**Spinning-mirror sweep unit for a home laser oscilloscope**

**Who and why**
- A hobbyist shows family and visitors what sound looks like. A loudspeaker shakes a laser beam up and down, and this motorised toy spreads it into a line on the wall.
- Laser, loudspeaker and screen exist already.

**What it must do**
- Carry and spin a round glass mirror, 50 mm across, 2 mm thick, about 10 g.
- Catch a level beam 95 mm above the table that moves 10 mm up and down.
- Give at least 10 sweeps a second, in either direction.
- Let the user change speed while it runs, without touching it or adding a wire, in rooms from 50 lx up.
- Show openly how the motor's speed is raised.

**Fits with**
- 8 mm toy bricks: studs 4.8 × 1.7, bricks 9.6 high, plates 3.2, cross axles 4.8. A thumb presses bricks on with up to 20 N.
- One 9 V block battery (6LR61): 0.9 W running, 3.5 hours.

**Handling**
- Supply, control and motor electronics part and rejoin by hand, and refuse to join the wrong way round.
- A 5 N push on the power switch doesn't part them.
- A finger may hold the mirror still for as long as it likes.
- Indoors, up to 35 °C. For teenagers and adults.

**Limits**
- Ready to run, lead included: 180 × 150 mm on the table, 135 mm high, under 170 g.

**Making**
- One unit a year. Middle-priced: cost matters, but less than working first time.
- Any frame part can be remade singly from our own files.
- We are a small prototype workshop with machining, sheet work, several kinds of printing and an electronics bench. Moulders, casters, stampers, gear cutters and catalogue dealers are within reach.

---

## What a 10 g mirror asks of a small motor

Ten sweeps a second is 600 rpm with one reflecting face. The mirror's weight is nothing; its unbalance is the load. Glued beside its shaft, the glass has its middle 3.45 mm off the axis. At 660 rpm (69 rad/s) it pulls with 0.0098 × 0.00345 × 69² = 0.16 N, high above the bearings.

The other cases are a finger on the glass, a 20 N thumb on the frame, and 5 N on the power switch.

## Raising the speed where people can see it

| Choice | Taken | Rejected, and why |
|---|---|---|
| Drive | Flat gearmotor, 1:1 bevels, 40:8 spur pair | Mirror on the gearmotor's shaft: 167 rpm gives 2.8 sweeps a second, and a faster gearhead hides the step-up |
| Second stage | Spur gears, 24 mm apart | Belt: 2 N of belt pull alone costs about 0.015 N m at the motor, all that it is rated for |
| Speed control | Light sensor and a hand-held lamp | Knob: means touching the unit. Radio: needs its own transmitter, where any lamp will do |
| Module joints | Magnets and sprung contacts | Keyed pin headers: a longer push, and pins that bend in the hand |
| Frame | Printed to brick sizes | Bought bricks: can't be remade from our files |

The motor is a 12 × 10 gearmotor, 200 rpm at 6 V, so 167 rpm at 5 V. It lies on its own circuit board and slides away from the gearbox with it.

## Three shafts

**Input.** A slit coupler joins the motor's 3 mm D shaft to a cross axle. The axle runs in the front wall of the gearbox casing, 13.2 mm above the table. A plate under the casing brings the bearing to that height.

**Wheel.** Two 12-tooth bevels turn the drive upright. A central stop in the casing sets the mounting distance of both. The vertical axle runs in a blind hole in that stop and in the cover plate. On top sits the 40-tooth wheel.

**Mirror.** The 8-tooth pinion has a profile shift of 0.3 and the wheel the opposite. Root clearance is 24 − 20.75 − 3 = 0.25 mm. The axle runs in two plates, and its tip stands on the baseplate. The lower plate lies straight on the baseplate, two bricks below the upper one, so their middles are 22.4 mm apart. With one brick between them it would be 12.8 mm, and the mirror could lean 0.4° instead of 0.2°.

Weight alone wouldn't keep this shaft down. Lifted 2 mm, the half bush under its pinion would catch the wheel's teeth by only 3.6 − 3.25 = 0.35 mm, and in a tooth gap by less than the bearings' play, so a finger could work it out. A second half bush therefore sits 0.2 mm under the upper plate.

A joiner and a pin raise the mirror's centre to 94 mm. The glass spans 69 to 119 mm, and the glue ends at 80. The beam's 85 to 105 mm is therefore clear glass.

## Torque, speed and a finger on the glass

The mirror's pull acts 68.7 mm above the upper bearing. The reactions are 0.16 × 68.7 / 22.4 = 0.49 N below and 0.65 N above. With dry friction of 0.3 at a radius of 2.4 mm, that is 0.8 N mm at the mirror and 0.004 N m at the motor. The other bearings and teeth bring it to about 0.006. I allow 0.009, as printed fits vary.

| | Motor torque, N m |
|---|---|
| Needed at speed | 0.009 |
| Rated | 0.015 |
| At the driver's 0.12 A limit | 0.0125 |

The motor slows to 167 × (1 − 0.009 / 0.048) = 136 rpm, and to about 132 after the driver's voltage loss. The mirror then turns at about 660 rpm.

Held still, the mirror's edge pushes with only 0.0125 / 5 / 0.025 = 0.1 N. The bevel teeth see about 12.5 / 5.4 = 2.3 N, or some 2.4 MPa in nylon. At 0.2 A a held mirror would ask 0.026 N m, and the motor isn't rated for that. So the driver's limit is set on the bench to 0.12 A within 10 %, which gives 0.0104 to 0.0145 N m; starting on that has to be tested.

## Electronics that snap together one way only

Power, sensor and motor boards stand in a row on the studs. Each joint has two magnet pairs of about 5 N each, a key each way, and three contacts for ground, signal and 5 V. The springs push back with 3 × 0.37 = 1.1 N, so about 9 N holds a joint.

Outputs show north poles and inputs south, so a module turned round is pushed away. The magnets are stepped and go in from behind. A glued lid shuts them in.

A stand under the socket end reaches down between the studs, so a push on the switch, which sits off the row's middle, can't swing the row open. Rail and piers fence the row at the front and rear.

A bridge plate with holes shades the light sensor, and a lamp above it sets the speed. At 50 lx the sensor gives 50 × 0.3 × 0.5 = 7.5 µA. Across a 500 kΩ trimmer that is about 3.8 V, which is full drive.

The 5 V regulator loses up to (9 − 0.5 − 5) × 0.132 = 0.46 W in a stall. At an estimated 105 K/W it reaches 35 + 49 = 84 °C, of 125 allowed. A finger near the power switch could burn on it or on the copper that cools it. So a nylon cover, 13.4 × 15.2 × 5 mm with slits of 1.4 mm, stands over both, and any further cooling copper lies on the board's underside. The regulator keeps within its limit up to 90 / 0.46 = 195 K/W, so the cover may add 90. The regulator's temperature under it, and the cover's own, have to be tested.

## Making one of each

No mould or die pays for one unit.

| Pieces | Material | Process | What it asks of the shape |
|---|---|---|---|
| Baseplate, bricks, plates, casing | Tough resin | Resin printing | Studs up (the baseplate stands on edge); running holes drilled to 4.9 |
| Gears, bushes, joiner, pin, coupler | PA12 | Nylon powder printing | Cross holes grip by 0.06, the slit coupler by 0.08; lead-ins |
| Saddle, connectors, lids, stand, regulator's cover | PA12 | Nylon powder printing | Pockets open for powder; pegs of connectors, stand and cover staked hot |
| Boards | FR4 | Etched, routed | Rounded inner corners |
| Contacts | Brass, phosphor bronze | Laser-cut, formed, gilded | One strip each, simple bends |

Resin gives smooth studs. Nylon suits teeth and whatever sits on warm boards.

Bought: three acetal cross axles, which must run true; gearmotor, switches, socket, magnets, M2 screws and nuts, mirror, hot-melt glue, battery and lead. The boards' small parts, such as regulator, driver, light sensor and trimmer, are bought too, but the program doesn't model them.

## Leads

A 3.4 mm lead runs from the battery cap round the right-hand side to a 5.5 × 2.1 plug. Two short leads join the motor's tags to its board. Nothing crosses a moving joint.

## Putting it together

1. Fill the connectors, glue their lids, stake and solder them to the boards. Stake the cover over the regulator. Screw the motor under its saddle.
2. Press riser plate and casing onto the baseplate. Drop in the input bevel, push its axle through the front wall, and add the coupler.
3. Offer up the motor module, then sensor and power. Add rail and piers.
4. Lay in the upper bevel, close the casing and press on the tower.
5. Hold the second half bush under the tower's upper plate with tweezers, push the mirror shaft down through it, and leave 0.2 mm above the bush. Then lower the wheel shaft. The half bush under the pinion has a radius of 3.6 and only 3.25 is free beside the wheel, so the order matters.
6. Push on the mirror head, then add bridge, battery and plug.

Service runs backwards from there. Frame and gears come apart by hand; the motor needs a screwdriver, and a soldering iron for its two leads.

## Against the brief

| Target | Verdict |
|---|---|
| Mirror; beam at 95 ± 10 mm | Met: clear glass from 80 to 119 mm |
| 10 sweeps a second, both ways | 11 expected; speed and starting to be tested |
| Speed without touch or wire, from 50 lx | To be tested: at 50 lx the trimmer is at its end, so the light under the bridge has to be measured and a larger trimmer chosen by it |
| Visible step-up | Met: open wheel and pinion |
| Brick system | Sizes met: studs 4.8 × 1.7, bricks 9.6, plates 3.2, axles 4.8 mm; printed grip to be tested |
| 20 N thumb | Met: the bridge, the longest span, sees about 18 MPa, and tough printing resins bear 30 or more |
| 0.9 W, 3.5 h | Not shown: 9 V × 0.1 A = 0.9 W is the motor alone, and 0.35 of 0.55 Ah counts charge below the regulator's dropout. The boards' own current and the battery's hours down to that voltage have to be worked out, then tested |
| Parts by hand, one way round | Met: about 9 N parts a joint, and like poles push a turned module away. Upside down, the keys hold the faces 1.4 mm apart, and the contacts reach only 0.5 |
| 5 N on the power switch | About 9 N holds the joint; to be tested once the motor module has its stop |
| Lasting stall at 35 °C | Motor at 0.0145 N m at most, of 0.015 rated; regulator at 84 °C of 125, estimated without its cover; both to be tested, the regulator under its cover |
| 180 × 150 × 135 mm | About 161 × 128 × 119 without the guard; to be measured again once it is on |
| Under 170 g | About 158 g estimated without the guard and the motor module's stop, 3 g of it for the lead and the boards' small parts; to be weighed with both |
| Frame parts remade singly | Met: each has its own shape in the program and prints without a mould |
| Middle price | Not costed: bought parts and workshop hours have to be added up; forming and gilding the contacts are likely to weigh most |

**Trade-offs I accept, and faults I don't**
- Printed fits vary. Make one brick and one hub first, and set the interference by them.
- The modules lie loose. Their weight bears about 0.015 N m of motor reaction, and a jam asks up to 0.0145, so the row has little to spare. Nothing stops the row lengthwise, so a push on the power switch ends at the coupler and the input axle's bearing. This stays open: the motor module needs a stop that locks it to the studs, lengthwise and against lifting, and still comes off by hand. Its weight counts with the guard's.
- Bearing play lets the mirror lean about 0.1 / 25.6, or 0.2°. Whether the line wobbles on that has to be tested.
- Only its printed grip keeps the second half bush on the mirror's axle. The pull that it takes has to be tested.
- The glass has no guard and sweeps about 1.5 mm past the baseplate's left edge. There is no brake or seal. The glass can cut or break, and throws the laser beam round the room; a guard open only toward laser and wall must enclose it, within the limits of size and weight, and leave a finger room to hold the glass, whose chamfered edge must be checked for sharpness. That need is missed. The buyer has to say at what angle laser and wall stand, which sets the opening. About 12 g are left, and a drum of 1 mm nylon, 57 mm across, 53 mm high and a third open, takes about 11 g before its feet. Lighter walls, and feet that hold it against a finger 120 mm up, have to be worked out.
- Eleven lines a second still flicker.

## Fingers near spinning glass

The model that follows doesn't yet have the guard. That holds up its release, because the guard keeps people from harm.

design.py (build123d, millimetres) builds the pieces and their assembly, and ends with product, the parts list, where each made piece names the folder of its shop programs. Its other words: bodies: what moves as one, the first standing still; joins: how the copies of a body hold; joints: a tree, each at 0 in the pose drawn; holds_by: the pair that keeps a setting, or hand, or load; couples: gears, screws, belts and cables; cables: drawn only; order: each copy with the way it comes from, and how far; show: about six seconds of the product at work; in_place: wound, tied or threaded where it sits; yearly: how many are made in a year; spec: the ratings, loads, sizes and flows of such a product; drives: what moves each axis; tools: tool points with their payload. Part 1 of 2:

FILE: design.py
"""Spinning-mirror sweep unit of a laser oscilloscope: stud bricks, a geared drive and three snap-together circuit modules."""
import math

from build123d import *


# ---- Stud brick system (8 mm standard) ----
PITCH = 8
BRICK_H = 9.6
PLATE_H = 3.2
PLAY = 0.2  # a brick is this much shorter than its pitches
STUD_D = 4.8
STUD_H = 1.7
STUD_EDGE = 0.3  # lead-in
STUD_BORE = 3.2
STUD_BORE_DEPTH = 2
CLUTCH = 0.08  # interference on a printed stud, which a hand must part again
GRIP = 0.06  # interference of a printed cross hole on the tips of the arms; its shape carries the torque
FLANK_PLAY = 0.1  # of the arms in a cross hole
SLIT_GRIP = 0.08  # interference of a socket that is slit and springs open
SEAT_H = 2  # straight room for the studs below
ROOF = 1.6
EDGE = 0.15
HOLE_D = 4.9  # drilled to size where an axle runs
HOLE_Z = 5.8
CBORE_D = 6.2
CBORE_DEPTH = 0.8
BARREL_D = 6.7  # wall round a side hole
PIN_BORE = 1.4
TUBE_D = 7  # hollowed where it grips a stud
BASE_STUDS = 16
BASE_T = 1.5
BASE_CORNER = 4
DIMPLE_D = 2.6  # hollows each stud from below
DIMPLE_DEPTH = 2

# ---- Cross axles (4.8 standard, running in the 4.9 holes) ----
AXLE_D = 4.8
ARM = 1.8
ARM_ROOT = 0.3
AXLE_END = 0.6
AXLE_SHORT = 0.4  # an axle is this much shorter than its pitches
CROSS_D = AXLE_D - GRIP
LEAD_IN = 0.3
HUB_L = PITCH - PLAY
INPUT_AXLE_L = 3 * PITCH - AXLE_SHORT
GEAR_AXLE_L = 4 * PITCH - AXLE_SHORT
MIRROR_AXLE_L = 6 * PITCH - AXLE_SHORT

# ---- Gears, module 1 ----
MODULE = 1
PRESSURE = 20
THINNING = 0.1  # off each tooth, for backlash
SHIFT = 0.3  # plus on the pinion, minus on the wheel
WHEEL_TEETH = 40
WHEEL_TIP_D = 41.5
WHEEL_ROOT_D = 37.1
WHEEL_FACE = 3.7
WHEEL_RIM_D = 35
WHEEL_WEB = 1.8
WHEEL_RIB = 1.2
WHEEL_RIB_H = 3
WHEEL_BOSS_D = 6.7
WHEEL_FLAT = 11.8  # centre to the flats between the bosses
WHEEL_STEP = 0.5
WHEEL_STEP_D = 10.4
SLIT_W = 0.8
SLIT_L = 12.4
HUB_SLIT_L = 8.6
PINION_TEETH = 8
PINION_TIP_D = 10.4  # contact ratio 1.2, and over 1 with both shafts at the end of their play
PINION_ROOT_D = 6
PINION_FACE = 4
BEVEL_TEETH = 12
BEVEL_D = 12.8
BEVEL_NOSE = 4.2  # this and the next three: from the point where the shafts meet
BEVEL_HEEL = 6.55
BEVEL_BACK = 7.3
BEVEL_COLLAR = 8.2
BEVEL_PLAY = 0.2  # behind each bevel, to the cover or the guides
BEVEL_SLIT = (6.6, 1.6)  # long, deep
COLLAR_D = 8.8
COLLAR_BORE = TUBE_D + 0.4  # runs round the tube of the cover
COLLAR_GAP = 0.25  # inside and outside the collar, to the tubes of the cover

# ---- Gearbox casing ----
CASING_H = 16
CASING_END = 2 * PITCH - PLAY / 2
CASING_AXIS = 8.5
CASING_FRAME = 1.3
CASING_RIB = 1
CASING_POCKET = 6
CASING_BOSS_D = 7
GROOVE_W = COLLAR_D + 0.4
GROOVE_DEPTH = 0.5
GUIDE_W = 1
END_PLAY = 0.05
STOP_W = 2 * (BEVEL_NOSE - END_PLAY)  # holds the input bevel at its mounting distance
CASING_STOP = CASING_AXIS + BEVEL_NOSE - END_PLAY  # the upper bevel lies on it
WINDOW_W = 8.4  # in the floor, for the input bevel
RUN_OUT = (HOLE_D + 0.4, 2)  # across, high: relief at the foot of the blind bearing, where the drill ends and the axle's tip turns free

# ---- Mirror stalk ----
BUSH_D = 7.2
BUSH_L = 4
BUSH_WAIST = 6.4
BUSH_FLANGE = 1
BUSH_PLAY = 0.2  # from the second half bush up to the bearing plate that keeps the shaft down
JOINER_L = 3 * PITCH - PLAY
JOINER_D = 6.8
JOINER_LOBE = 4.4
JOINER_RING_D = 7.4
JOINER_SOCKET = 7.8
PIN_AXLE_L = 7.6
PIN_L = 8
PIN_BORE_D = 3
PIN_FLANGE_D = 5.6
PIN_FLANGE_T = 0.8
PIN_SLOT = (1, 4)
MIRROR_LAP = 4  # of its rim on the side of the pin
MIRROR_D = 50
MIRROR_T = 2
GLUE_LINE = 0.05
# The blob of glue in layers: the height of each above the glass, and its outline, sideways and upward from the pin's end.
GLUE_LAYERS = (
    (0, ((-0.4, 6.6), (-3.2, 5.2), (-5.5, 2.2), (-5.8, -0.8), (-4.9, -3.1), (-3.1, -5), (-1.8, -6.4), (1.8, -6.4), (3.1, -4.4), (5, -2.4), (3.5, 1.2), (1.7, 4.6))),
    (0.8, ((-0.8, 5.8), (-3, 4.7), (-4.9, 2), (-5, -0.8), (-4.1, -3), (-2.9, -5), (-1.8, -6.4), (1.8, -6.4), (2.9, -4.4), (3.9, -2.4), (2.9, 1), (1.3, 4))),
    (2, ((-0.6, 3), (-2.2, 2.5), (-3.4, 1), (-3.5, -0.8), (-3.2, -3), (-2.8, -5), (-1.8, -6.3), (1.8, -6.3), (2.8, -4.4), (3.1, -2.4), (2.5, 0.2), (1.1, 2.2))),
    (3.4, ((0, -0.2), (-0.8, -0.2), (-1.5, -0.6), (-1.9, -1.4), (-1.9, -3), (-1.7, -4.8), (-1.1, -5.8), (1.1, -5.8), (1.7, -4.4), (1.9, -2.4), (1.6, -0.9), (0.8, -0.3))))

# ---- Gearmotor (N20, 12 x 10, 3 mm D shaft), saddle and coupler ----
MOTOR_W = 12
MOTOR_H = 10
GEARHEAD_L = 9
GEARHEAD_PLATE = 0.8
GEARHEAD_MIDDLE = 5  # front face to the middle plate
CAN_L = 14
END_CAP_L = 1
TAG_X = 3.6
TAG_L = 1.6
SOLDER_D = 1.4
SHAFT_D = 3
SHAFT_FLAT = 2.5
SHAFT_L = 10
SADDLE_W = 14.4
SADDLE_L = 11.5
SADDLE_EDGE = 0.5
SADDLE_PLAY = 0.1  # round the motor
SADDLE_ROOF = 1.3
SADDLE_KEY_H = 0.7  # rib between the gearhead's plates
SADDLE_PEG_SPAN = 24  # two pegs locate it in the board
EAR_D = 7.6
EAR_H = 4.2
EAR_EDGE = 0.4
EAR_Y = 0.6  # behind the middle of the saddle
EAR_FLARE = 25  # the ear's rear edge leaves its round end at this angle and sweeps into the rear corner of the body
SCREW_SPAN = 18.6
SCREW_D = 2
SCREW_L = 8
SCREW_HOLE = 2.2
WASHER = (5, 0.5)  # wave washer, captive under each head, against shaking loose
NUT_AF = 4
NUT_H = 1.6
NUT_POCKET = 1.5
NUT_GRIP = 0.08  # the nuts are pressed in
NUT_LEAD_IN = 0.15
COUPLER_D = 8
COUPLER_L = 16
COUPLER_SLOT_L = 7.6
COUPLER_SLOT = (1.6, 1)  # at the mouth, at the bottom
COUPLER_SLIT_L = 4.8
COUPLER_SLIT_W = 0.6
COUPLER_GAP = 4  # from the gearhead

# ---- Module connector: face on x = 0, board seat on z = 0 ----
SNAP_W = 21
SNAP_T = 4.5
SNAP_H = 5.6
SNAP_EDGE = 0.6
LEG_GAP = 13.2
LEG_H = 3
FOOT_W = 3  # a foot is as long as the connector is thick, so that it bridges the gap between two studs
FOOT_R = 1.5
PEG_HOLE = 1.3
PEG_D = 1.1
PEG_HEAD = (2.2, 0.5)  # staked with a hot iron on the far side of the board
PEG_AT = (2.3, 4.8)
KEY_W = 3.2
KEY_H = 1.1
KEY_L = 1.4
KEY_Y = 1.8
KEY_PLAY = 0.2  # all round, also above the next module's board
MAGNET_D = 4
MAGNET_L = 3
MAGNET_NOSE = 3  # comes through the lip, flush with the face
MAGNET_LIP = 0.6  # the magnet goes in from behind, and its shoulder bears on this lip
MAGNET_PLAY = 0.2
MAGNET_AT = (6.2, 2.7)
CONTACT_PITCH = 2.54
CONTACT_W = 0.8
CONTACT_HEAD = 1.2
CONTACT_Z = 3.2
CONTACT_ARM_Z = 2
CONTACT_BACK = 3.5  # the lid's teeth clamp the root of each strip on its seat here
CONTACT_ROOT_H = 0.6
CONTACT_TAIL_X = 3.4  # the holes in the board
CONTACT_TAIL_L = 2.4
CONTACT_POINT = 0.2  # off each side of the tail's end, as a lead-in
CONTACT_BEND = 0.3
SPRING_T = 0.1
SPRING_REACH = 0.5  # a sprung nose stands so far out of the face, and its mate pushes it back with 0.37 N at 380 MPa
SPRING_TOP = 4.6
SPRING_SLANT = 30  # of both sides of the nose
SPRING_TIP = 1.1
BLADE = (1.7, 2)  # wide, high: the spring's broad root, whose shoulders stand on the board
BLADE_SLOT = 1.9
FIXED_T = 0.3
CONTACT_WINDOW = 1.4
CONTACT_SLOT = 1
LID_W = 17
LID_T = 0.8
LID_PLAY = 0.2
LID_Z = (0.6, 4.8)

# ---- Circuit boards: x from the module's left face, y from the middle of the row ----
BOARD_T = 1.6
BOARD_W = 20
BOARD_GAP = 0.2
BOARD_CORNER = 3
ROUTER_R = 0.5
LEAD_HOLE = 1
TAIL_HOLE = 1.1
MOTOR_MODULE_L = 46
MOTOR_BOARD_W = 26
SENSOR_MODULE_L = 26.6
POWER_MODULE_L = 32.8
MOTOR_LEAD_AT = (10.4, -11.4)
DIRECTION_AT = (36, -0.8)
MODE_AT = (17.2, 3.6)
TRIMMER_AT = (8.5, 3.8)
EYE_AT = (13, -5.4)
SWITCH_AT = (10, 8.2)
LAMP_AT = (9.9, 0.3)
LAMP_RESISTOR_AT = (9.9, -1.6)
TANTALUM_AT = (9.8, -4)
JACK_X = 33.9  # its front face
STAND_AT = (26.4, 6.9)
STAND_W = 3.2
STAND_BAR = 1.4
STAND_FOOT_D = 2.9
COVER_AT = (12, -2.2)
COVER = (13.4, 15.2, 5)  # over the regulator and the copper that cools it
COVER_WALL = 1
COVER_SLIT = (1.4, 2.8)  # wide, apart: too narrow for a finger
COVER_PEG = (5, 5.9)  # from its middle to the pegs in two opposite corners
COVER_POST = 2.4

# ---- Bought electric parts ----
JACK_L = 14.5  # DC socket 5.5 x 2.1
JACK_W = 9
JACK_H = 11
JACK_BLOCK = 3.5
JACK_AXIS = 6.5
JACK_MOUTH = 6.4
JACK_DEPTH = 9.5
JACK_PIN = 2
JACK_TABS_X = (-4.6, -10.6)
JACK_TAB = (2, 1.9, 0.3)
JACK_BOSS = (4.4, 1.2)  # across, long
PLUG_D = 5.5
PLUG_BARREL_L = 12
PLUG_PINCH = 0.01  # of its sprung fork on the pin
PLUG_GRIP_D = 10
PLUG_GRIP_L = 20
PLUG_PAD = (6.4, 3.8)
PLUG_RIB_PITCH = 0.9
PLUG_GROOVES = 6
RELIEF_D = (7.6, 5.4)
RELIEF_R = 18
RELIEF_BEND = 45
RELIEF_SLOTS = 6
LEAD_D = 3.4
MOTOR_LEAD_D = 1.1
SWITCH_BODY = (8.6, 4.2, 3.8)
SWITCH_LUG = (0.6, 1.4, 1.6)
SWITCH_LEVER = (1.5, 4, 1.5)
SWITCH_TRAVEL = 2
SWITCH_PIN_PITCH = 2
SWITCH_PIN_Y = -0.6
SELECTOR_BODY = (3.6, 7.2, 1.8)
SELECTOR_CLAW = 1.6
SELECTOR_KNOB = (1.1, 2.4, 1.2)
SELECTOR_KNOB_X = -1
SELECTOR_TRAVEL = 1.6
SELECTOR_PITCH = 2.5
SELECTOR_PIN_X = 2.5
CELL_W = 26.5  # 6LR61
CELL_T = 17.5
CELL_L = 46.2
CELL_RIM = 1.6
CELL_RECESS = 0.4  # of the end plates inside the rolled rim
CELL_SNAP_H = 2.3
CELL_SNAP_PITCH = 12.7
CELL_STUD = 5.8
CELL_SOCKET = 8.6
CAP_L = 25
CAP_W = 13
CAP_T = 5.2
CAP_GAP = 0.3
CAP_NECK = 2.2

# ---- Layout: x from the baseplate's left edge, y from its front edge ----
DRIVE_X = 3 * PITCH
GEAR_Y = 9 * PITCH
MIRROR_Y = GEAR_Y + MODULE * (WHEEL_TEETH + PINION_TEETH) / 2
BRIDGE_X = 8 * PITCH
FRONT_Y = PITCH / 2
REAR_PIER_Y = 4.5 * PITCH
TOWER_SPAN = 3 * PITCH
CASING_Z = BASE_T + PLATE_H
DRIVE_Z = CASING_Z + CASING_AXIS
STUD_TOP = BASE_T + STUD_H
ROW_Y = 21.5
SEAT_Z = DRIVE_Z - MOTOR_H / 2  # top of the boards
STANDING = SEAT_Z - STUD_TOP  # the modules stand on the studs
STAND_FEET_Y = (2 * PITCH - ROW_Y, 3 * PITCH - ROW_Y)  # between the rows of studs
MOTOR_MODULE_X = DRIVE_X - MOTOR_MODULE_L / 2
SENSOR_MODULE_X = MOTOR_MODULE_X + MOTOR_MODULE_L
POWER_MODULE_X = SENSOR_MODULE_X + SENSOR_MODULE_L
INPUT_AXLE_Y = GEAR_Y - BEVEL_NOSE - INPUT_AXLE_L  # it ends flush with its bevel, at the casing's stop
MOTOR_Y = INPUT_AXLE_Y - END_PLAY - SHAFT_L  # the gearhead's front face
SADDLE_Y = 29.4
AXLE_SOCKET = COUPLER_GAP + COUPLER_L - SHAFT_L - END_PLAY
MIRROR_AXLE_Z = BASE_T + END_PLAY  # its tip runs on the baseplate
JOINER_Z = MIRROR_AXLE_Z + MIRROR_AXLE_L - JOINER_SOCKET
GEAR_TOP = JOINER_Z - PLAY / 2  # the joiner stops on the axle's end, not on the pinion
GEAR_AXLE_Z = GEAR_TOP - GEAR_AXLE_L  # its tip runs on the floor of the casing's bearing
CASING_FLOOR = GEAR_AXLE_Z - END_PLAY - CASING_Z
MESH_Z = GEAR_TOP - HUB_L / 2
PIN_Z = JOINER_Z + JOINER_L
MIRROR_Z = PIN_Z + PIN_L - MIRROR_LAP + MIRROR_D / 2
MIRROR_FACE = STUD_D / 2 + GLUE_LINE  # behind the axis
CELL_AT = (66.4, 55.6)
CELL_Z = STUD_TOP + CELL_T / 2
CAP_Y = CELL_AT[1] + CELL_L + CELL_SNAP_H + CAP_GAP
PLUG_X = POWER_MODULE_X + JACK_X - JACK_DEPTH + PLUG_BARREL_L
PLUG_Z = SEAT_Z + JACK_AXIS
STEP_UP = WHEEL_TEETH / PINION_TEETH
MIRROR_ANGLE = -34
WHEEL_ANGLE = 40.5 - (MIRROR_ANGLE + 45) / STEP_UP  # a gap of the wheel takes a tooth of the pinion
BEVEL_PHASE = (45 - WHEEL_ANGLE) / 2  # teeth against the cross hole

UP = (Align.CENTER, Align.CENTER, Align.MIN)
DOWN = (Align.CENTER, Align.CENTER, Align.MAX)


def polar(radius, angle):
    return radius * math.cos(angle), radius * math.sin(angle)


def stud(hollow=False):
    with BuildPart() as part:
        Cylinder(STUD_D / 2, STUD_H, align=UP)
        chamfer(part.edges().sort_by(Axis.Z)[-1], STUD_EDGE)
        if hollow:
            Cylinder(STUD_BORE / 2, STUD_H, align=UP, mode=Mode.SUBTRACT)
    return part.part


def stud_room(columns, rows):
    """Inside size of a brick whose walls grip the studs."""
    return (columns - 1) * PITCH + STUD_D - CLUTCH, (rows - 1) * PITCH + STUD_D - CLUTCH


def tube():
    with BuildSketch() as sketch:
        Circle(TUBE_D / 2)
        with GridLocations(PITCH, PITCH, 2, 2):
            Circle((STUD_D - CLUTCH) / 2, mode=Mode.SUBTRACT)
    return sketch.sketch


def cross(diameter, arm):
    with BuildSketch() as sketch:
        Rectangle(2 * diameter, arm)
        Rectangle(arm, 2 * diameter)
        fillet(sketch.vertices().sort_by_distance((0, 0, 0))[:4], ARM_ROOT)
        Circle(diameter / 2, mode=Mode.INTERSECT)
    return sketch.sketch


def cross_hole(depth, through=True, grip=GRIP):
    """The room of a gripping cross hole from z = 0 up, with a lead-in on its four inner corners."""
    corner = ARM / math.sqrt(2)
    with BuildPart() as room:
        extrude(cross(AXLE_D - grip, ARM + FLANK_PLAY), amount=depth)
        Cone(corner + 2 * LEAD_IN, corner - LEAD_IN, 3 * LEAD_IN, align=UP)
        if through:
            with Locations((0, 0, depth)):
                Cone(corner - LEAD_IN, corner + 2 * LEAD_IN, 3 * LEAD_IN, align=DOWN)
    return room.part


def flank(teeth, shift, root, tip):
    """Radius and half angle of an involute tooth, from its base or root circle to its tip."""
    pressure = math.radians(PRESSURE)
    base = MODULE * teeth / 2 * math.cos(pressure)
    involute = lambda angle: math.tan(angle) - angle
    half = (math.pi / 2 + 2 * shift * math.tan(pressure) - THINNING / MODULE) / teeth + involute(pressure)
    start = max(base, root)
    radii = [start + (tip - start) * (step / 4) ** 1.5 for step in range(5)]
    return [(radius, half - involute(math.acos(min(base / radius, 1)))) for radius in radii]


def toothed(teeth, points, root):
    """A ring of teeth on its root circle; points is one flank as radius and half angle."""
    step, foot = 2 * math.pi / teeth, points[0][1]
    with BuildSketch() as ring:
        with BuildLine():
            for middle in (step * tooth for tooth in range(teeth)):
                rising = Spline(*[polar(radius, middle - angle) for radius, angle in points])
                falling = Spline(*[polar(radius, middle + angle) for radius, angle in reversed(points)])
                ThreePointArc(rising @ 1, polar(points[-1][0], middle), falling @ 0)
                if points[0][0] > root:  # radial below the base circle
                    Line(polar(root, middle - foot), rising @ 0)
                    Line(falling @ 1, polar(root, middle + foot))
                ThreePointArc(polar(root, middle + foot), polar(root, middle + step / 2), polar(root, middle + step - foot))
        make_face()
    return ring.sketch


def spur(teeth, shift, root_d, tip_d):
    return toothed(teeth, flank(teeth, shift, root_d / 2, tip_d / 2), root_d / 2)


# ---------------------------------------------------------------- bricks
def make_baseplate():
    side = BASE_STUDS * PITCH - PLAY
    with BuildPart() as plate:
        with BuildSketch():
            RectangleRounded(side, side, BASE_CORNER)
        extrude(amount=BASE_T)
        with Locations((0, 0, BASE_T)), GridLocations(PITCH, PITCH, BASE_STUDS, BASE_STUDS):
            add(stud())
        with GridLocations(PITCH, PITCH, BASE_STUDS, BASE_STUDS):
            Cylinder(DIMPLE_D / 2, DIMPLE_DEPTH, align=UP, mode=Mode.SUBTRACT)
    return plate.part


def holed_brick(studs):
    width = PITCH - PLAY
    with BuildPart() as room:
        with BuildSketch():
            Rectangle(*stud_room(studs, 1))
        extrude(amount=BRICK_H - ROOF)
        with BuildSketch(Plane.XZ):  # walls round the side holes
            with Locations((0, HOLE_Z)), GridLocations(PITCH, 0, studs - 1, 1):
                Circle(BARREL_D / 2)
                Rectangle(BARREL_D, BARREL_D / 2, align=(Align.CENTER, Align.MIN))
        extrude(amount=width, both=True, mode=Mode.SUBTRACT)
        with GridLocations(PITCH, 0, studs - 1, 1):  # pins between the studs below
            Cylinder((PITCH - STUD_D + CLUTCH) / 2, HOLE_Z, align=UP, mode=Mode.SUBTRACT)
    with BuildPart() as brick:
        with BuildSketch():
            Rectangle(studs * PITCH - PLAY, width)
        extrude(amount=BRICK_H)
        fillet(brick.edges().filter_by_position(Axis.Z, 1, BRICK_H + 1), EDGE)
        add(room.part, mode=Mode.SUBTRACT)
        with GridLocations(PITCH, 0, studs - 1, 1):
            Cylinder(PIN_BORE / 2, SEAT_H, align=UP, mode=Mode.SUBTRACT)
        for side in (Plane.XZ, Plane.XZ.reverse()):
            with BuildSketch(Plane(side.z_dir * width / 2 + Vector(0, 0, HOLE_Z), (1, 0, 0), side.z_dir)):
                with GridLocations(PITCH, 0, studs - 1, 1):
                    Circle(CBORE_D / 2)
            extrude(amount=-CBORE_DEPTH, mode=Mode.SUBTRACT)
        with Locations((0, 0, HOLE_Z)), GridLocations(PITCH, 0, studs - 1, 1):
            Cylinder(HOLE_D / 2, PITCH, rotation=(90, 0, 0), mode=Mode.SUBTRACT)
        with Locations((0, 0, BRICK_H)), GridLocations(PITCH, 0, studs, 1):
            add(stud(hollow=True))
        with Locations((0, 0, BRICK_H + STUD_H)), GridLocations(PITCH, 0, studs, 1):
            Cylinder(STUD_BORE / 2, STUD_BORE_DEPTH, align=DOWN, mode=Mode.SUBTRACT)
    return brick.part


def holed_plate(studs):
    with BuildPart() as plate:
        with BuildSketch():
            Rectangle(studs * PITCH - PLAY, 2 * PITCH - PLAY)
        extrude(amount=PLATE_H)
        fillet(plate.edges().filter_by_position(Axis.Z, 1, PLATE_H + 1), EDGE)
        with BuildSketch():
            Rectangle(*stud_room(studs, 2))
            with GridLocations(PITCH, 0, studs - 1, 1):
                add(tube(), mode=Mode.SUBTRACT)
        extrude(amount=SEAT_H, mode=Mode.SUBTRACT)
        with Locations((0, 0, PLATE_H)), GridLocations(PITCH, 0, studs - 1, 1):
            Cylinder(HOLE_D / 2, PLATE_H, align=DOWN, mode=Mode.SUBTRACT)
            Cone(HOLE_D / 2 - LEAD_IN, HOLE_D / 2 + LEAD_IN, 2 * LEAD_IN, align=DOWN, mode=Mode.SUBTRACT)
        with Locations((0, 0, PLATE_H)), GridLocations(PITCH, PITCH, studs, 2):
            add(stud())
    return plate.part


def make_rail():
    return holed_brick(12)


def make_pier():
    return holed_brick(4)


def make_tower_brick():
    return holed_brick(2)


def make_bearing_plate():
    with BuildPart() as plate:
        add(holed_plate(4))
        with BuildSketch():  # way for the upper bevel's collar between the tubes
            Circle(COLLAR_D / 2 + COLLAR_GAP)
            Circle(COLLAR_BORE / 2 - COLLAR_GAP, mode=Mode.SUBTRACT)
        extrude(amount=SEAT_H, mode=Mode.SUBTRACT)
    return plate.part


def make_bridge():
    return holed_plate(6)


def make_gearbox_casing():
    width, wing_z = 2 * PITCH - PLAY, CASING_H - PLATE_H
    pocket_z = (PLATE_H + 0.2, CASING_H - CASING_FRAME)
    with BuildPart() as half:
        with BuildSketch(Plane.XY.offset(wing_z)):  # end wall and floor
            Rectangle(width, 2 * CASING_END)
        extrude(amount=-wing_z)
        with BuildSketch(Plane.XY.offset(wing_z)):  # wing
            with Locations((0, CASING_END)):
                Rectangle(4 * PITCH - PLAY, PITCH, align=(Align.CENTER, Align.MAX))
        extrude(amount=PLATE_H)
        split(bisect_by=Plane.XZ, keep=Keep.BOTTOM)
        with BuildSketch(Plane.YZ):  # gear room, open at both sides
            Polygon((-1, PLATE_H), (PITCH, PLATE_H), (PITCH, CASING_H), (-1, CASING_H), align=None)
        extrude(amount=2 * PITCH, both=True, mode=Mode.SUBTRACT)
        with BuildSketch(Plane.XY.offset(PLATE_H)):  # guides behind the bevel's disc
            with Locations((0, BEVEL_BACK + BEVEL_PLAY)), GridLocations(GROOVE_W + GUIDE_W + 0.6, 0, 2, 1):
                Rectangle(GUIDE_W + 0.2, 1.4, align=(Align.CENTER, Align.MIN))
        extrude(amount=wing_z)
        with BuildSketch(Plane.XY.offset(CASING_H)):  # groove for the bevel's collar
            with Locations((0, PITCH)):
                Rectangle(GROOVE_W + 0.2, 2 * GROOVE_DEPTH)
        extrude(amount=-wing_z, mode=Mode.SUBTRACT)
        with Locations((0, STOP_W / 2, 0)):
            Box(WINDOW_W, BEVEL_BACK + BEVEL_PLAY + 0.1 - STOP_W / 2, PLATE_H, align=(Align.CENTER, Align.MIN, Align.MIN), mode=Mode.SUBTRACT)
        with BuildSketch(Plane.XZ.offset(-CASING_END)) as pockets:  # ribbed end face
            with Locations((0, sum(pocket_z) / 2)):
                Rectangle(width - 2 * CASING_FRAME, pocket_z[1] - pocket_z[0])
            with Locations((0, CASING_AXIS)):
                Rectangle(width, CASING_RIB, mode=Mode.SUBTRACT)
                Circle(CASING_BOSS_D / 2, mode=Mode.SUBTRACT)
        extrude(amount=CASING_POCKET, mode=Mode.SUBTRACT)
        with Locations(Location((0, CASING_END, CASING_AXIS), (-90, 0, 0))):
            CounterSinkHole(HOLE_D / 2, HOLE_D / 2 + LEAD_IN, depth=PITCH + 1, counter_sink_angle=90)
        with Locations((0, 1.5 * PITCH, wing_z)), GridLocations(3 * PITCH, 0, 2, 1):
            Box(*stud_room(1, 1), SEAT_H, align=UP, mode=Mode.SUBTRACT)
        with Locations((0, 1.5 * PITCH, CASING_H)), GridLocations(PITCH, 0, 4, 1):
            add(stud(hollow=True))
    with BuildPart() as casing:
        add(half.part)
        mirror(about=Plane.XZ)
        with BuildSketch(Plane.XY.offset(PLATE_H)):  # central stop: the upper bevel lies on it
            Rectangle(STOP_W, STOP_W)
        extrude(amount=CASING_STOP - PLATE_H)
        with BuildSketch():
            Rectangle(*stud_room(2, 4))
            add(tube(), mode=Mode.SUBTRACT)
            Circle(HOLE_D / 2)
        extrude(amount=SEAT_H, mode=Mode.SUBTRACT)
        with BuildSketch(Plane.XY.offset(SEAT_H)):  # hollow from below
            Circle(HOLE_D / 2)
        extrude(amount=CASING_FLOOR - ROOF - SEAT_H, mode=Mode.SUBTRACT)
        with Locations((0, 0, CASING_STOP)):  # lower bearing of the gear axle, which is pressed home onto its floor
            Cylinder(HOLE_D / 2, CASING_STOP - CASING_FLOOR, align=DOWN, mode=Mode.SUBTRACT)
            Cone(HOLE_D / 2 - LEAD_IN, HOLE_D / 2 + LEAD_IN, 2 * LEAD_IN, align=DOWN, mode=Mode.SUBTRACT)
        with Locations((0, 0, CASING_FLOOR)):
            Cylinder(RUN_OUT[0] / 2, RUN_OUT[1], align=UP, mode=Mode.SUBTRACT)
    return casing.part


# ---------------------------------------------------------------- gears and shafts
def axle(length):
    with BuildPart() as part:
        Cylinder(AXLE_D / 2, length, align=UP, rotation=(0, 0, 45))
        fillet(part.edges().filter_by(GeomType.CIRCLE), AXLE_END)
        extrude(cross(2 * AXLE_D, ARM), amount=length, mode=Mode.INTERSECT)
    return part.part


def make_input_axle():
    return axle(INPUT_AXLE_L)


def make_gear_axle():
    return axle(GEAR_AXLE_L)


def make_mirror_axle():
    return axle(MIRROR_AXLE_L)


def make_spur_wheel():
    holes = [(x * PITCH / 2, y * PITCH / 2) for x in (-3, -1, 1, 3) for y in (-3, -1, 1, 3) if abs(x * y) < 9]
    with BuildPart() as wheel:
        Cylinder(WHEEL_RIM_D / 2 + 0.5, WHEEL_WEB)
        with PolarLocations(0, 2, start_angle=45, angular_range=180):
            Box(WHEEL_RIM_D + 1, WHEEL_RIB, WHEEL_RIB_H)
        with BuildSketch():  # raised middle with the bosses of the pin holes
            Rectangle(2 * WHEEL_FLAT, 2 * WHEEL_FLAT, rotation=45)
            Rectangle(2.7 * PITCH, 2.7 * PITCH, mode=Mode.INTERSECT)
            with Locations(*holes):
                Circle(WHEEL_BOSS_D / 2)
        extrude(amount=HUB_L / 2, both=True)
        for way in (1, -1):  # steps round the hub
            with BuildSketch(Plane.XY.offset(way * HUB_L / 2)):
                with GridLocations(PITCH, PITCH, 2, 2):
                    Circle(CBORE_D / 2)
                Circle(WHEEL_STEP_D / 2, mode=Mode.INTERSECT)
            extrude(amount=-way * WHEEL_STEP, mode=Mode.SUBTRACT)
        with Locations(*holes):
            Cylinder(HOLE_D / 2, HUB_L, mode=Mode.SUBTRACT)
        with BuildSketch():  # slits let the cross holes spring
            SlotOverall(HUB_SLIT_L, SLIT_W, rotation=90)
            with PolarLocations(PITCH, 4):
                SlotOverall(SLIT_L, SLIT_W, rotation=90)
                add(cross(CROSS_D, ARM + FLANK_PLAY))
        extrude(amount=HUB_L / 2, both=True, mode=Mode.SUBTRACT)
        with Locations((0, 0, -HUB_L / 2)):
            add(cross_hole(HUB_L), mode=Mode.SUBTRACT)
        with BuildSketch(Plane.XY.offset(-WHEEL_FACE / 2)):  # toothed rim
            add(spur(WHEEL_TEETH, -SHIFT, WHEEL_ROOT_D, WHEEL_TIP_D))
            Circle(WHEEL_RIM_D / 2, mode=Mode.SUBTRACT)
        extrude(amount=WHEEL_FACE)
    return wheel.part


def make_pinion():
    with BuildPart() as pinion:
        extrude(spur(PINION_TEETH, SHIFT, PINION_ROOT_D, PINION_TIP_D), amount=PINION_FACE / 2, both=True)
        with BuildSketch():  # hub
            Circle(PINION_ROOT_D / 2)
        extrude(amount=HUB_L / 2, both=True)
        with Locations((0, 0, -HUB_L / 2)):
            add(cross_hole(HUB_L), mode=Mode.SUBTRACT)
    return pinion.part


def make_bevel_gear():
    """Its apex is the origin; the teeth are those of the equivalent spur gear on the back cone."""
    slant = math.cos(math.radians(45))
    pitch_r = MODULE * BEVEL_TEETH / 2
    back_r = pitch_r / slant
    spread = lambda radius: radius * slant / (pitch_r - (radius - back_r) * slant)  # radius per mm from the apex
    root = back_r - 1.25 * MODULE
    points = flank(BEVEL_TEETH / slant, 0, root, back_r + MODULE)
    sections = [Pos(0, 0, z) * Rot(0, 0, BEVEL_PHASE) * toothed(BEVEL_TEETH, [(z * spread(radius), angle / slant) for radius, angle in points], z * spread(root))
                for z in (BEVEL_NOSE, BEVEL_HEEL)]
    with BuildPart() as gear:
        loft(sections, ruled=True)
        Cylinder(BEVEL_D / 2, BEVEL_BACK, align=UP, rotation=(0, 0, 15), mode=Mode.INTERSECT)
        with Locations((0, 0, BEVEL_HEEL)):
            Cylinder(BEVEL_D / 2, BEVEL_BACK - BEVEL_HEEL, align=UP, rotation=(0, 0, 15))
        with BuildSketch(Plane.XY.offset(BEVEL_BACK)):
            Circle(COLLAR_D / 2)
            Circle(COLLAR_BORE / 2, mode=Mode.SUBTRACT)
        extrude(amount=BEVEL_COLLAR - BEVEL_BACK)
        with Locations((0, 0, BEVEL_NOSE)):
            add(cross_hole(BEVEL_BACK - BEVEL_NOSE), mode=Mode.SUBTRACT)
        with BuildSketch(Plane.XY.offset(BEVEL_BACK)):  # slit along two arms of the cross hole
            SlotOverall(BEVEL_SLIT[0], SLIT_W)
        extrude(amount=-BEVEL_SLIT[1], mode=Mode.SUBTRACT)
    return gear.part


def make_half_bush():
    with BuildPart() as bush:
        with BuildSketch(Plane.XZ):
            with BuildLine():
                rim = Polyline((BUSH_D / 2, BUSH_FLANGE), (BUSH_D / 2, 0), (0, 0), (0, BUSH_L), (BUSH_D / 2, BUSH_L), (BUSH_D / 2, BUSH_L - BUSH_FLANGE))
                ThreePointArc(rim @ 1, (BUSH_WAIST / 2, BUSH_L / 2), rim @ 0)
            make_face()
        revolve(axis=Axis.Z)
        add(cross_hole(BUSH_L), mode=Mode.SUBTRACT)
    return bush.part


def make_axle_joiner():
    with BuildPart() as joiner:
        extrude(cross(JOINER_D, JOINER_LOBE), amount=JOINER_L / 2, both=True)
        with BuildSketch(Plane.XZ):
            Circle(JOINER_RING_D / 2)
        extrude(amount=HUB_L / 2, both=True)
        for turn in (90, -90):
            with Locations(Rot(turn, 0, 0) * Pos(0, 0, HUB_L / 2)):
                Cylinder(HOLE_D / 2, HUB_L / 2, align=DOWN, mode=Mode.SUBTRACT)
                Cylinder(CBORE_D / 2, CBORE_DEPTH, align=DOWN, mode=Mode.SUBTRACT)
        for turn in (0, 180):
            with Locations(Rot(turn, 0, 0) * Pos(0, 0, -JOINER_L / 2)):
                add(cross_hole(JOINER_SOCKET, through=False), mode=Mode.SUBTRACT)
    return joiner.part


def make_axle_pin():
    with BuildPart() as pin:
        with Locations((0, 0, -PIN_AXLE_L)):
            add(axle(PIN_AXLE_L + AXLE_END))
        Cylinder(PIN_FLANGE_D / 2, PIN_FLANGE_T, align=UP)
        Cylinder(STUD_D / 2, PIN_L, align=UP)
        fillet(pin.edges().sort_by(Axis.Z)[-1], LEAD_IN)
        with Locations((0, 0, PIN_L)):
            Hole(PIN_BORE_D / 2, depth=PIN_L - 2 * PIN_FLANGE_T)
            Box(PITCH, *PIN_SLOT, align=DOWN, mode=Mode.SUBTRACT)
    return pin.part


def make_mirror():
    with BuildPart() as glass:
        Cylinder(MIRROR_D / 2, MIRROR_T, align=DOWN)
        chamfer(glass.edges().filter_by(GeomType.CIRCLE), 0.2)
    return glass.part


def make_glue_bed():
    """The blob of hot-melt glue in which the pin lies on the glass; the pin ends on z = 0. It wraps the pin, and runs through its slot and bore round the rear prong."""
    slot_w, slot_l = PIN_SLOT
    with BuildPart() as prongs:
        Cylinder((STUD_D + GLUE_LINE) / 2, PIN_L, align=DOWN)
        Box(PITCH, slot_w - GLUE_LINE, slot_l - GLUE_LINE, align=DOWN, mode=Mode.SUBTRACT)
    with BuildPart() as bed:
        for rise, outline in GLUE_LAYERS:
            with BuildSketch(Plane.XZ.offset(rise - MIRROR_FACE)):
                with BuildLine():
                    Spline(*outline, periodic=True)
                make_face()
        loft()
        add(prongs.part, mode=Mode.SUBTRACT)
        Cylinder((PIN_BORE_D - GLUE_LINE) / 2, slot_l - GLUE_LINE, align=DOWN)
    return bed.part


def make_coupler():
    """Motor end on z = 0; the slots open toward y."""
    bore = COUPLER_L - AXLE_SOCKET
    mouth, bottom = COUPLER_SLOT
    with BuildPart() as coupler:
        Cylinder(COUPLER_D / 2, COUPLER_L, align=UP)
        chamfer(coupler.edges().filter_by(GeomType.CIRCLE), LEAD_IN)
        with BuildSketch():  # 3 mm D shaft
            Circle((SHAFT_D - SLIT_GRIP) / 2)
            with Locations((SHAFT_FLAT - SHAFT_D / 2, 0)):
                Rectangle(SHAFT_D, SHAFT_D, align=(Align.MIN, Align.CENTER), mode=Mode.SUBTRACT)
        extrude(amount=bore, mode=Mode.SUBTRACT)
        Cone(SHAFT_D / 2 + LEAD_IN, SHAFT_FLAT - SHAFT_D / 2 - 0.1, 3 * LEAD_IN, align=UP, mode=Mode.SUBTRACT)
        with Locations(Location((0, 0, COUPLER_L), (180, 0, 0))):
            add(cross_hole(AXLE_SOCKET, through=False, grip=SLIT_GRIP), mode=Mode.SUBTRACT)
        with BuildSketch(Plane.XZ):
            Polygon((-mouth / 2, COUPLER_L), (-bottom / 2, COUPLER_L - COUPLER_SLOT_L), (bottom / 2, COUPLER_L - COUPLER_SLOT_L), (mouth / 2, COUPLER_L), align=None)
            Rectangle(COUPLER_SLIT_W, COUPLER_SLIT_L, align=(Align.CENTER, Align.MIN))
        extrude(amount=COUPLER_D, both=True, mode=Mode.SUBTRACT)
    return coupler.part


def make_motor_saddle():
    """For the N20 gearmotor, 12 x 10: square over the gearhead, and a front wall that follows the can."""
    bay = GEARHEAD_MIDDLE - GEARHEAD_PLATE  # between the gearhead's front and middle plates
    face = MOTOR_Y - SADDLE_Y
    flare = math.radians(EAR_FLARE)
    ear = Vector(SCREW_SPAN / 2, EAR_Y)
    root = ear - (0, EAR_D / 2)
    shoulder = ear + Vector(math.sin(flare), math.cos(flare)) * EAR_D / 2
    corner = Vector(SADDLE_W / 2 - SADDLE_EDGE, SADDLE_L / 2 - SADDLE_EDGE / 2)
    with BuildPart() as ears:
        with BuildSketch():
            with BuildLine():
                Polyline(corner, (0, corner.Y), (0, root.Y), root)
                ThreePointArc(root, ear + (EAR_D / 2, 0), shoulder)
                TangentArc(shoulder, corner, tangent=(-math.cos(flare), math.sin(flare)))
            make_face()
            mirror(about=Plane.YZ)
        extrude(amount=EAR_H)
        fillet(ears.edges().group_by(Axis.Z)[-1], EAR_EDGE)
        with BuildSketch(Plane.XY.offset(EAR_H)):  # M2 nuts
            with Locations((0, EAR_Y)), GridLocations(SCREW_SPAN, 0, 2, 1):
                RegularPolygon((NUT_AF - NUT_GRIP) / 2, 6, major_radius=False, rotation=30)
        extrude(amount=-NUT_POCKET, mode=Mode.SUBTRACT)
        chamfer([edge for mouth in ears.faces().sort_by(Axis.Z)[-1].inner_wires() for edge in mouth.edges()], NUT_LEAD_IN)
    with BuildPart() as saddle:
        Box(SADDLE_W, SADDLE_L, MOTOR_H + SADDLE_ROOF, align=UP)
        fillet(saddle.edges().filter_by_position(Axis.Z, 1, 2 * MOTOR_H), SADDLE_EDGE)
        add(ears.part)
        with BuildSketch(Plane.XZ):  # over the can
            with Locations((0, MOTOR_H / 2)):
                Circle(MOTOR_W / 2 + SADDLE_PLAY)
                Rectangle(2 * MOTOR_W, MOTOR_H, mode=Mode.INTERSECT)
            Rectangle(MOTOR_W + 2 * SADDLE_PLAY, MOTOR_H / 2, align=(Align.CENTER, Align.MIN))
        extrude(amount=SADDLE_L, mode=Mode.SUBTRACT)
        with Locations((0, face - GEARHEAD_L - SADDLE_PLAY, 0)):  # over the gearhead
            Box(MOTOR_W + 2 * SADDLE_PLAY, SADDLE_L, MOTOR_H, align=(Align.CENTER, Align.MIN, Align.MIN), mode=Mode.SUBTRACT)
        with Locations((0, face - GEARHEAD_PLATE - bay / 2, MOTOR_H)), GridLocations(0, bay - 1 - 2 * SADDLE_PLAY, 1, 2):
            Box(MOTOR_W / 2, 1, SADDLE_KEY_H, align=DOWN)
        with Locations((0, EAR_Y, 0)):
            with GridLocations(SCREW_SPAN, 0, 2, 1):
                Cylinder(SCREW_HOLE / 2, EAR_H, align=UP, mode=Mode.SUBTRACT)
            with GridLocations(SADDLE_PEG_SPAN, 0, 2, 1):
                Cylinder(PEG_D / 2, BOARD_T - BOARD_GAP, align=DOWN)
        chamfer(saddle.edges().group_by(Axis.Z)[0], LEAD_IN)
    return saddle.part


# ---------------------------------------------------------------- circuit modules
def lid_outline(more):
    """The connector's rear lid in y and z, with a tongue down to the board behind the contacts."""
    with BuildSketch() as outline:
        with Locations((0, sum(LID_Z) / 2)):
            RectangleRounded(LID_W + more, LID_Z[1] - LID_Z[0] + more, 0.4)
        Rectangle(2 * CONTACT_PITCH + BLADE_SLOT + more, 2 * LID_Z[0], align=(Align.CENTER, Align.MIN))
    return outline.sketch


def key():
    """Stands out of the face along -x, with a lead-in on all four sides."""
    with BuildPart() as part:
        Box(KEY_L, KEY_W, KEY_H, align=(Align.MAX, Align.CENTER, Align.MIN))
        chamfer(part.edges().filter_by(Axis.Y).group_by(Axis.X)[0], LEAD_IN)
        with BuildSketch():
            RectangleRounded(2 * KEY_L, KEY_W, 0.5)
        extrude(amount=KEY_H, mode=Mode.INTERSECT)
    return part.part


def contact_way():
    """Room of one contact, open to the rear: the fixed strip seats in its narrow groove, the spring's blade on the ledges beside it."""
    sill, seat = CONTACT_ARM_Z - END_PLAY, CONTACT_BACK - FIXED_T
    with BuildPart() as way:
        with BuildSketch(Plane.XZ) as side:
            Polygon((0, sill), (seat, sill), (seat, 0), (SNAP_T, 0), (SNAP_T, LID_Z[1]), (0, LID_Z[1]), align=None)
            fillet(side.vertices().sort_by_distance((seat, sill, 0))[0], LEAD_IN)
        extrude(amount=CONTACT_SLOT / 2, both=True)
        with BuildSketch(Plane.YZ):
            with Locations((0, CONTACT_Z)):
                Circle(CONTACT_WINDOW / 2)
        extrude(amount=SNAP_T)
        with Locations((CONTACT_BACK - SPRING_T, 0, 0)):
            Box(SNAP_T - CONTACT_BACK, BLADE_SLOT, BLADE[1] + LID_PLAY, align=(Align.MIN, Align.CENTER, Align.MIN))
    return way.part


def peg(staked):
    """Through a board from z = 0 down; as printed it is longer by the plastic of its head."""
    head_d, head_h = PEG_HEAD
    with BuildPart() as part:
        if staked:
            Cylinder(PEG_D / 2, BOARD_T, align=DOWN)
            with Locations((0, 0, -BOARD_T)):
                Cylinder(head_d / 2, head_h, align=DOWN)
        else:
            Cylinder(PEG_D / 2, BOARD_T + 0.9 * head_h * (head_d / PEG_D) ** 2, align=DOWN)
        fillet(part.edges().sort_by(Axis.Z)[0], 0.35)
    return part.part


def make_module_connector(staked=True):
    with BuildPart() as body:
        with Locations((0, 0, -LEG_H)):
            Box(SNAP_T, SNAP_W, SNAP_H + LEG_H, align=(Align.MIN, Align.CENTER, Align.MIN))
        fillet(body.edges().filter_by_position(Axis.Z, 0, SNAP_H + 1), SNAP_EDGE)
        with BuildSketch(Plane.XY.offset(-LEG_H)) as feet:
            with GridLocations(0, LEG_GAP + FOOT_W, 1, 2):
                Rectangle(SNAP_T, FOOT_W, align=(Align.MIN, Align.CENTER))
            fillet([corner for corner in feet.vertices() if corner.X > 1 and abs(corner.Y) > LEG_GAP / 2 + 1], FOOT_R)
        extrude(amount=LEG_H - STANDING)
        with BuildSketch(Plane.YZ):  # the board's tongue lies between the legs
            Rectangle(LEG_GAP, STANDING, align=(Align.CENTER, Align.MAX))
        extrude(amount=SNAP_T, mode=Mode.SUBTRACT)
        with Locations((PEG_AT[0], 0, 0)), GridLocations(0, 2 * PEG_AT[1], 1, 2):
            add(peg(staked))
        with Locations((0, KEY_Y, KEY_PLAY)):  # the key enters the pocket of the next module
            add(key())
        with Locations((0, -KEY_Y, 0)):
            Box(KEY_L + KEY_PLAY, KEY_W + 2 * KEY_PLAY, KEY_H + 2 * KEY_PLAY, align=(Align.MIN, Align.CENTER, Align.MIN), mode=Mode.SUBTRACT)
        for start, diameter in ((0, MAGNET_NOSE), (MAGNET_LIP, MAGNET_D)):  # stepped pockets, open to the rear
            with BuildSketch(Plane.YZ.offset(start)):
                with Locations((0, MAGNET_AT[1])), GridLocations(2 * MAGNET_AT[0], 0, 2, 1):
                    Circle((diameter + MAGNET_PLAY) / 2)
            extrude(amount=SNAP_T, mode=Mode.SUBTRACT)
        with GridLocations(0, CONTACT_PITCH, 1, 3):
            add(contact_way(), mode=Mode.SUBTRACT)
        extrude(Plane.YZ.offset(SNAP_T) * lid_outline(0), amount=LID_T, dir=(-1, 0, 0), mode=Mode.SUBTRACT)
    return body.part


def make_connector_lid():
    """Its inner face is z = 0, and shuts the magnets in."""
    inside = SNAP_T - LID_T
    with BuildPart() as lid:
        extrude(lid_outline(-LID_PLAY), amount=LID_T)
        with BuildSketch():  # teeth on the contacts' roots
            with GridLocations(CONTACT_PITCH, 0, 3, 1):
                Rectangle(BLADE_SLOT - 2 * LID_PLAY, CONTACT_ROOT_H, align=(Align.CENTER, Align.MIN))
        extrude(amount=CONTACT_BACK - inside)
    return lid.part


def fixed_path():
    """Corners of the strip's middle line in x and z: tail up through the board, arm forward, and up along the face."""
    rear, arm, front = CONTACT_BACK - FIXED_T / 2, CONTACT_ARM_Z + FIXED_T / 2, FIXED_T / 2
    return [(rear, -CONTACT_TAIL_L), (rear, arm), (front, arm), (front, CONTACT_Z)]


def spring_path():
    """Corners of the strip's middle line in x and z: tail up through the board, over the top, down to the nose and back into the face."""
    slant = math.radians(SPRING_SLANT)
    rear, top = CONTACT_BACK - SPRING_T / 2, SPRING_TOP - SPRING_T / 2
    nose = SPRING_T / 2 - SPRING_REACH - (CONTACT_BEND + SPRING_T / 2) * (1 / math.cos(slant) - 1)
    return [(rear, -CONTACT_TAIL_L), (rear, top), (nose + (top - CONTACT_Z) * math.tan(slant), top), (nose, CONTACT_Z),
            (nose + SPRING_TIP * math.sin(slant), CONTACT_Z - SPRING_TIP * math.cos(slant))]


def contact_strip(path, thickness):
    with BuildPart() as strip:
        with BuildSketch(Plane.XZ):
            with BuildLine():
                FilletPolyline(*path, radius=CONTACT_BEND + thickness / 2)
            trace(line_width=thickness)
        extrude(amount=CONTACT_W / 2, both=True)
        chamfer(strip.edges().filter_by(Axis.X).group_by(Axis.Z)[0], CONTACT_POINT)
    return strip.part


def make_spring_contact():
    with BuildPart() as contact:
        add(contact_strip(spring_path(), SPRING_T))
        with Locations((CONTACT_BACK, 0, 0)):
            Box(SPRING_T, *BLADE, align=(Align.MAX, Align.CENTER, Align.MIN))
    return contact.part


def make_fixed_contact():
    with BuildPart() as contact:
        add(contact_strip(fixed_path(), FIXED_T))
        with BuildSketch(Plane.YZ):  # round head, flush with the connector's face
            with Locations((0, CONTACT_Z)):
                Circle(CONTACT_HEAD / 2)
        extrude(amount=FIXED_T)
    return contact.part


def make_magnet():
    """A stepped disc, magnetised along z; its shoulder is z = 0."""
    with BuildPart() as magnet:
        Cylinder(MAGNET_D / 2, MAGNET_L, align=UP)
        Cylinder(MAGNET_NOSE / 2, MAGNET_LIP, align=DOWN)
        rims = magnet.edges().filter_by(GeomType.CIRCLE).sort_by(Axis.Z)
        chamfer([rims[0], rims[-1]], 0.15)
    return magnet.part


def board_outline(length, width, ends):
    """A board with a tongue under each of its one or two connectors."""
    start = SNAP_T + BOARD_GAP
    stop = length - start if ends == 2 else length
    tongue = LEG_GAP - 2 * BOARD_GAP
    with BuildSketch() as outline:
        with Locations((start, 0)):
            Rectangle(stop - start, width, align=(Align.MIN, Align.CENTER))
        if ends == 1:
            fillet(outline.vertices().group_by(Axis.X)[-1], BOARD_CORNER)
        with Locations((BOARD_GAP, 0)):
            Rectangle((length if ends == 2 else length / 2) - 2 * BOARD_GAP, tongue, align=(Align.MIN, Align.CENTER))
        fillet([corner for corner in outline.vertices() if abs(abs(corner.Y) - tongue / 2) < 0.01], ROUTER_R)
    return outline.sketch


def at_ends(length, ends, x):
    return (x, length - x)[:ends]

def board(length, width, ends, holes):
    with BuildPart() as blank:
        extrude(board_outline(length, width, ends), amount=BOARD_T)
        with BuildSketch():
            with Locations(*[(x, 0) for x in at_ends(length, ends, PEG_AT[0])]), GridLocations(0, 2 * PEG_AT[1], 1, 2):
                Circle(PEG_HOLE / 2)
            with Locations(*[(x, 0) for x in at_ends(length, ends, CONTACT_TAIL_X)]), GridLocations(0, CONTACT_PITCH, 1, 3):
                Circle(TAIL_HOLE / 2)
            for diameter, places in holes:
                with Locations(*places):
                    Circle(diameter / 2)
        extrude(amount=BOARD_T, mode=Mode.SUBTRACT)
    return blank.part


SCREW_PLACES = [(MOTOR_MODULE_L / 2 + way * SCREW_SPAN / 2, SADDLE_Y + EAR_Y - ROW_Y) for way in (-1, 1)]
SADDLE_PEG_PLACES = [(MOTOR_MODULE_L / 2 + way * SADDLE_PEG_SPAN / 2, SADDLE_Y + EAR_Y - ROW_Y) for way in (-1, 1)]
MOTOR_LEAD_PLACES = [(MOTOR_MODULE_L / 2 + way * MOTOR_LEAD_AT[0], MOTOR_LEAD_AT[1]) for way in (-1, 1)]
STAND_PLACES = [(STAND_AT[0], way * STAND_AT[1]) for way in (-1, 1)]
COVER_PLACES = [(COVER_AT[0] + way * COVER_PEG[0], COVER_AT[1] + way * COVER_PEG[1]) for way in (-1, 1)]
SWITCH_PLACES = [(SWITCH_AT[0] + step * SWITCH_PIN_PITCH, SWITCH_AT[1] + SWITCH_PIN_Y) for step in (-1, 0, 1)]


def make_motor_board():
    return board(MOTOR_MODULE_L, MOTOR_BOARD_W, 2, [(SCREW_HOLE, SCREW_PLACES), (PEG_HOLE, SADDLE_PEG_PLACES), (LEAD_HOLE, MOTOR_LEAD_PLACES)])


def make_sensor_board():
    return board(SENSOR_MODULE_L, BOARD_W, 2, [])


def make_power_board():
    return board(POWER_MODULE_L, BOARD_W, 1, [(PEG_HOLE, STAND_PLACES + COVER_PLACES), (LEAD_HOLE, SWITCH_PLACES)])


def make_power_stand(staked=True):
    """Carries the socket end of the power board, whose underside is z = 0. Its feet stand on the baseplate, where the studs keep the row from swinging open."""
    with BuildPart() as stand:
        with BuildSketch():
            SlotCenterToCenter(2 * STAND_AT[1], STAND_W, rotation=90)
        extrude(amount=-STAND_BAR)
        with Locations(*[(0, y, -STAND_BAR) for y in STAND_FEET_Y]):
            Cylinder(STAND_FOOT_D / 2, STANDING + STUD_H - BOARD_T - STAND_BAR, align=DOWN)
        chamfer(stand.edges().group_by(Axis.Z)[0], LEAD_IN)
        with GridLocations(0, 2 * STAND_AT[1], 1, 2):
            add(peg(staked), rotation=(180, 0, 0))
    return stand.part


def make_power_cover(staked=True):
    """Keeps fingers off the hot regulator; its rim stands on the board at z = 0. Air enters at the foot of two walls and leaves by the roof."""
    long, wide, high = COVER
    with BuildPart() as cover:
        Box(long, wide, high, align=UP)
        fillet(cover.edges().group_by(Axis.Z)[-1], 0.5)
        Box(long - 2 * COVER_WALL, wide - 2 * COVER_WALL, high - COVER_WALL, align=UP, mode=Mode.SUBTRACT)
        with GridLocations(COVER_SLIT[1], 0, 3, 1):
            Box(COVER_SLIT[0], wide - 4 * COVER_WALL, 2 * high, align=UP, mode=Mode.SUBTRACT)
            Box(COVER_SLIT[0], 2 * wide, COVER_SLIT[0], align=UP, mode=Mode.SUBTRACT)
        with Locations(*[(way * COVER_PEG[0], way * COVER_PEG[1], 0) for way in (-1, 1)]):
            Box(COVER_POST, COVER_POST, high - COVER_WALL / 2, align=UP)
            add(peg(staked))
    return cover.part


# ---------------------------------------------------------------- bought parts
def can_section():
    with BuildSketch() as section:
        Circle(MOTOR_W / 2)
        Rectangle(2 * MOTOR_W, MOTOR_H, mode=Mode.INTERSECT)
    return section.sketch


def make_gearhead():
    """The shaft points to +z from the front plate on z = 0."""
    with BuildPart() as head:
        with Locations((0, 0, 0), (0, 0, -GEARHEAD_MIDDLE), (0, 0, GEARHEAD_PLATE - GEARHEAD_L)):
            Box(MOTOR_W, MOTOR_H, GEARHEAD_PLATE, align=DOWN)
        fillet(head.edges().filter_by(Axis.Z), 0.6)
        with Locations((4.8, -3.8, 0), (-4.8, 3.8, 0)):  # posts
            Cylinder(1, GEARHEAD_L, align=DOWN)
        with Locations((3, 1.8, 0), (-3, -1.8, 0)):  # gear pins
            Cylinder(0.5, GEARHEAD_L, align=DOWN)
        with Locations((3, 1.8, -3.6), (-3, -1.8, -4.3), (3, 1.8, -6.2), (-3, -1.8, -7.2)):  # intermediate gears
            Cylinder(2.4, 0.5, align=DOWN)
        Cylinder(2, 0.8, align=UP)  # output bush
        Cylinder(SHAFT_D / 2 + 0.03, 2, mode=Mode.SUBTRACT)
    return head.part


def make_motor_can():
    end = -GEARHEAD_L - CAN_L
    with BuildPart() as can:
        extrude(Pos(0, 0, end) * can_section(), amount=CAN_L)
        for side in (-1, 1):  # dents that hold the magnets
            with BuildSketch(Plane.XZ.offset(side * MOTOR_H / 2)):
                with Locations((0, end + 8.5)), GridLocations(4.2, 0, 2, 1):
                    SlotOverall(4.8, 0.8, rotation=90)
            extrude(amount=0.3, both=True, mode=Mode.SUBTRACT)
        with Locations((0, 0, end)), GridLocations(0, MOTOR_H, 1, 2):  # notches for the end cap
            Box(1.8, 1.2, 1.8, align=UP, mode=Mode.SUBTRACT)
    return can.part


def make_motor_end_cap():
    end = -GEARHEAD_L - CAN_L
    with BuildPart() as cap:
        extrude(Pos(0, 0, end - END_CAP_L) * can_section(), amount=END_CAP_L)
        with Locations((0, 0, end)), GridLocations(0, MOTOR_H - 0.6, 1, 2):
            Box(1.8, 0.6, 1.8, align=UP)
        with Locations((0, 0, end - END_CAP_L)):  # rear bearing
            Cylinder(2.4, 1.1, align=DOWN)
            Cylinder(0.6, 1.1, align=DOWN, mode=Mode.SUBTRACT)
    return cap.part


def make_motor_tags():
    with BuildPart() as tags:
        with Locations((0, 0, -GEARHEAD_L - CAN_L - END_CAP_L)), GridLocations(2 * TAG_X, 0, 2, 1):
            Box(0.4, 1.6, TAG_L, align=DOWN)
            with Locations((0, 0, -TAG_L / 2)):  # solder on the lead's end
                Sphere(SOLDER_D / 2, rotation=(0, 90, 0))
    return tags.part


def make_motor_shaft():
    with BuildPart() as shaft:
        with Locations((0, 0, -3.2)):
            Cylinder(SHAFT_D / 2, SHAFT_L + 3.2, align=UP)
        chamfer(shaft.edges().sort_by(Axis.Z)[-1], 0.2)
        with Locations((SHAFT_FLAT - SHAFT_D / 2, 0, 1)):
            Box(SHAFT_D, SHAFT_D, SHAFT_L, align=(Align.MIN, Align.CENTER, Align.MIN), mode=Mode.SUBTRACT)
        with Locations((0, 0, -GEARHEAD_PLATE - END_PLAY)):  # last gear
            Cylinder(2.8, 2, align=DOWN)
    return shaft.part


def make_screw():
    with BuildPart() as screw:
        Cylinder(SCREW_D, 1.6, align=UP)
        fillet(screw.edges().sort_by(Axis.Z)[-1], 0.9)
        with Locations((0, 0, 1.6)), PolarLocations(0, 2, angular_range=180):
            Box(2, 0.5, 1, align=DOWN, mode=Mode.SUBTRACT)
        Cylinder(SCREW_D / 2, SCREW_L, align=DOWN)
        chamfer(screw.edges().sort_by(Axis.Z)[0], 0.24)
    return screw.part


def make_washer():
    with BuildPart() as washer:
        Cylinder(WASHER[0] / 2, WASHER[1], align=UP)
        Hole(SCREW_HOLE / 2)
    return washer.part


def make_nut():
    with BuildPart() as nut:
        Cylinder(NUT_AF / math.sqrt(3) + 0.01, NUT_H, align=UP)
        chamfer(nut.edges().filter_by(GeomType.CIRCLE), 0.25)
        with BuildSketch():
            RegularPolygon(NUT_AF / 2, 6, major_radius=False)
            Circle(SCREW_D / 2, mode=Mode.SUBTRACT)
        extrude(amount=NUT_H, mode=Mode.INTERSECT)
    return nut.part
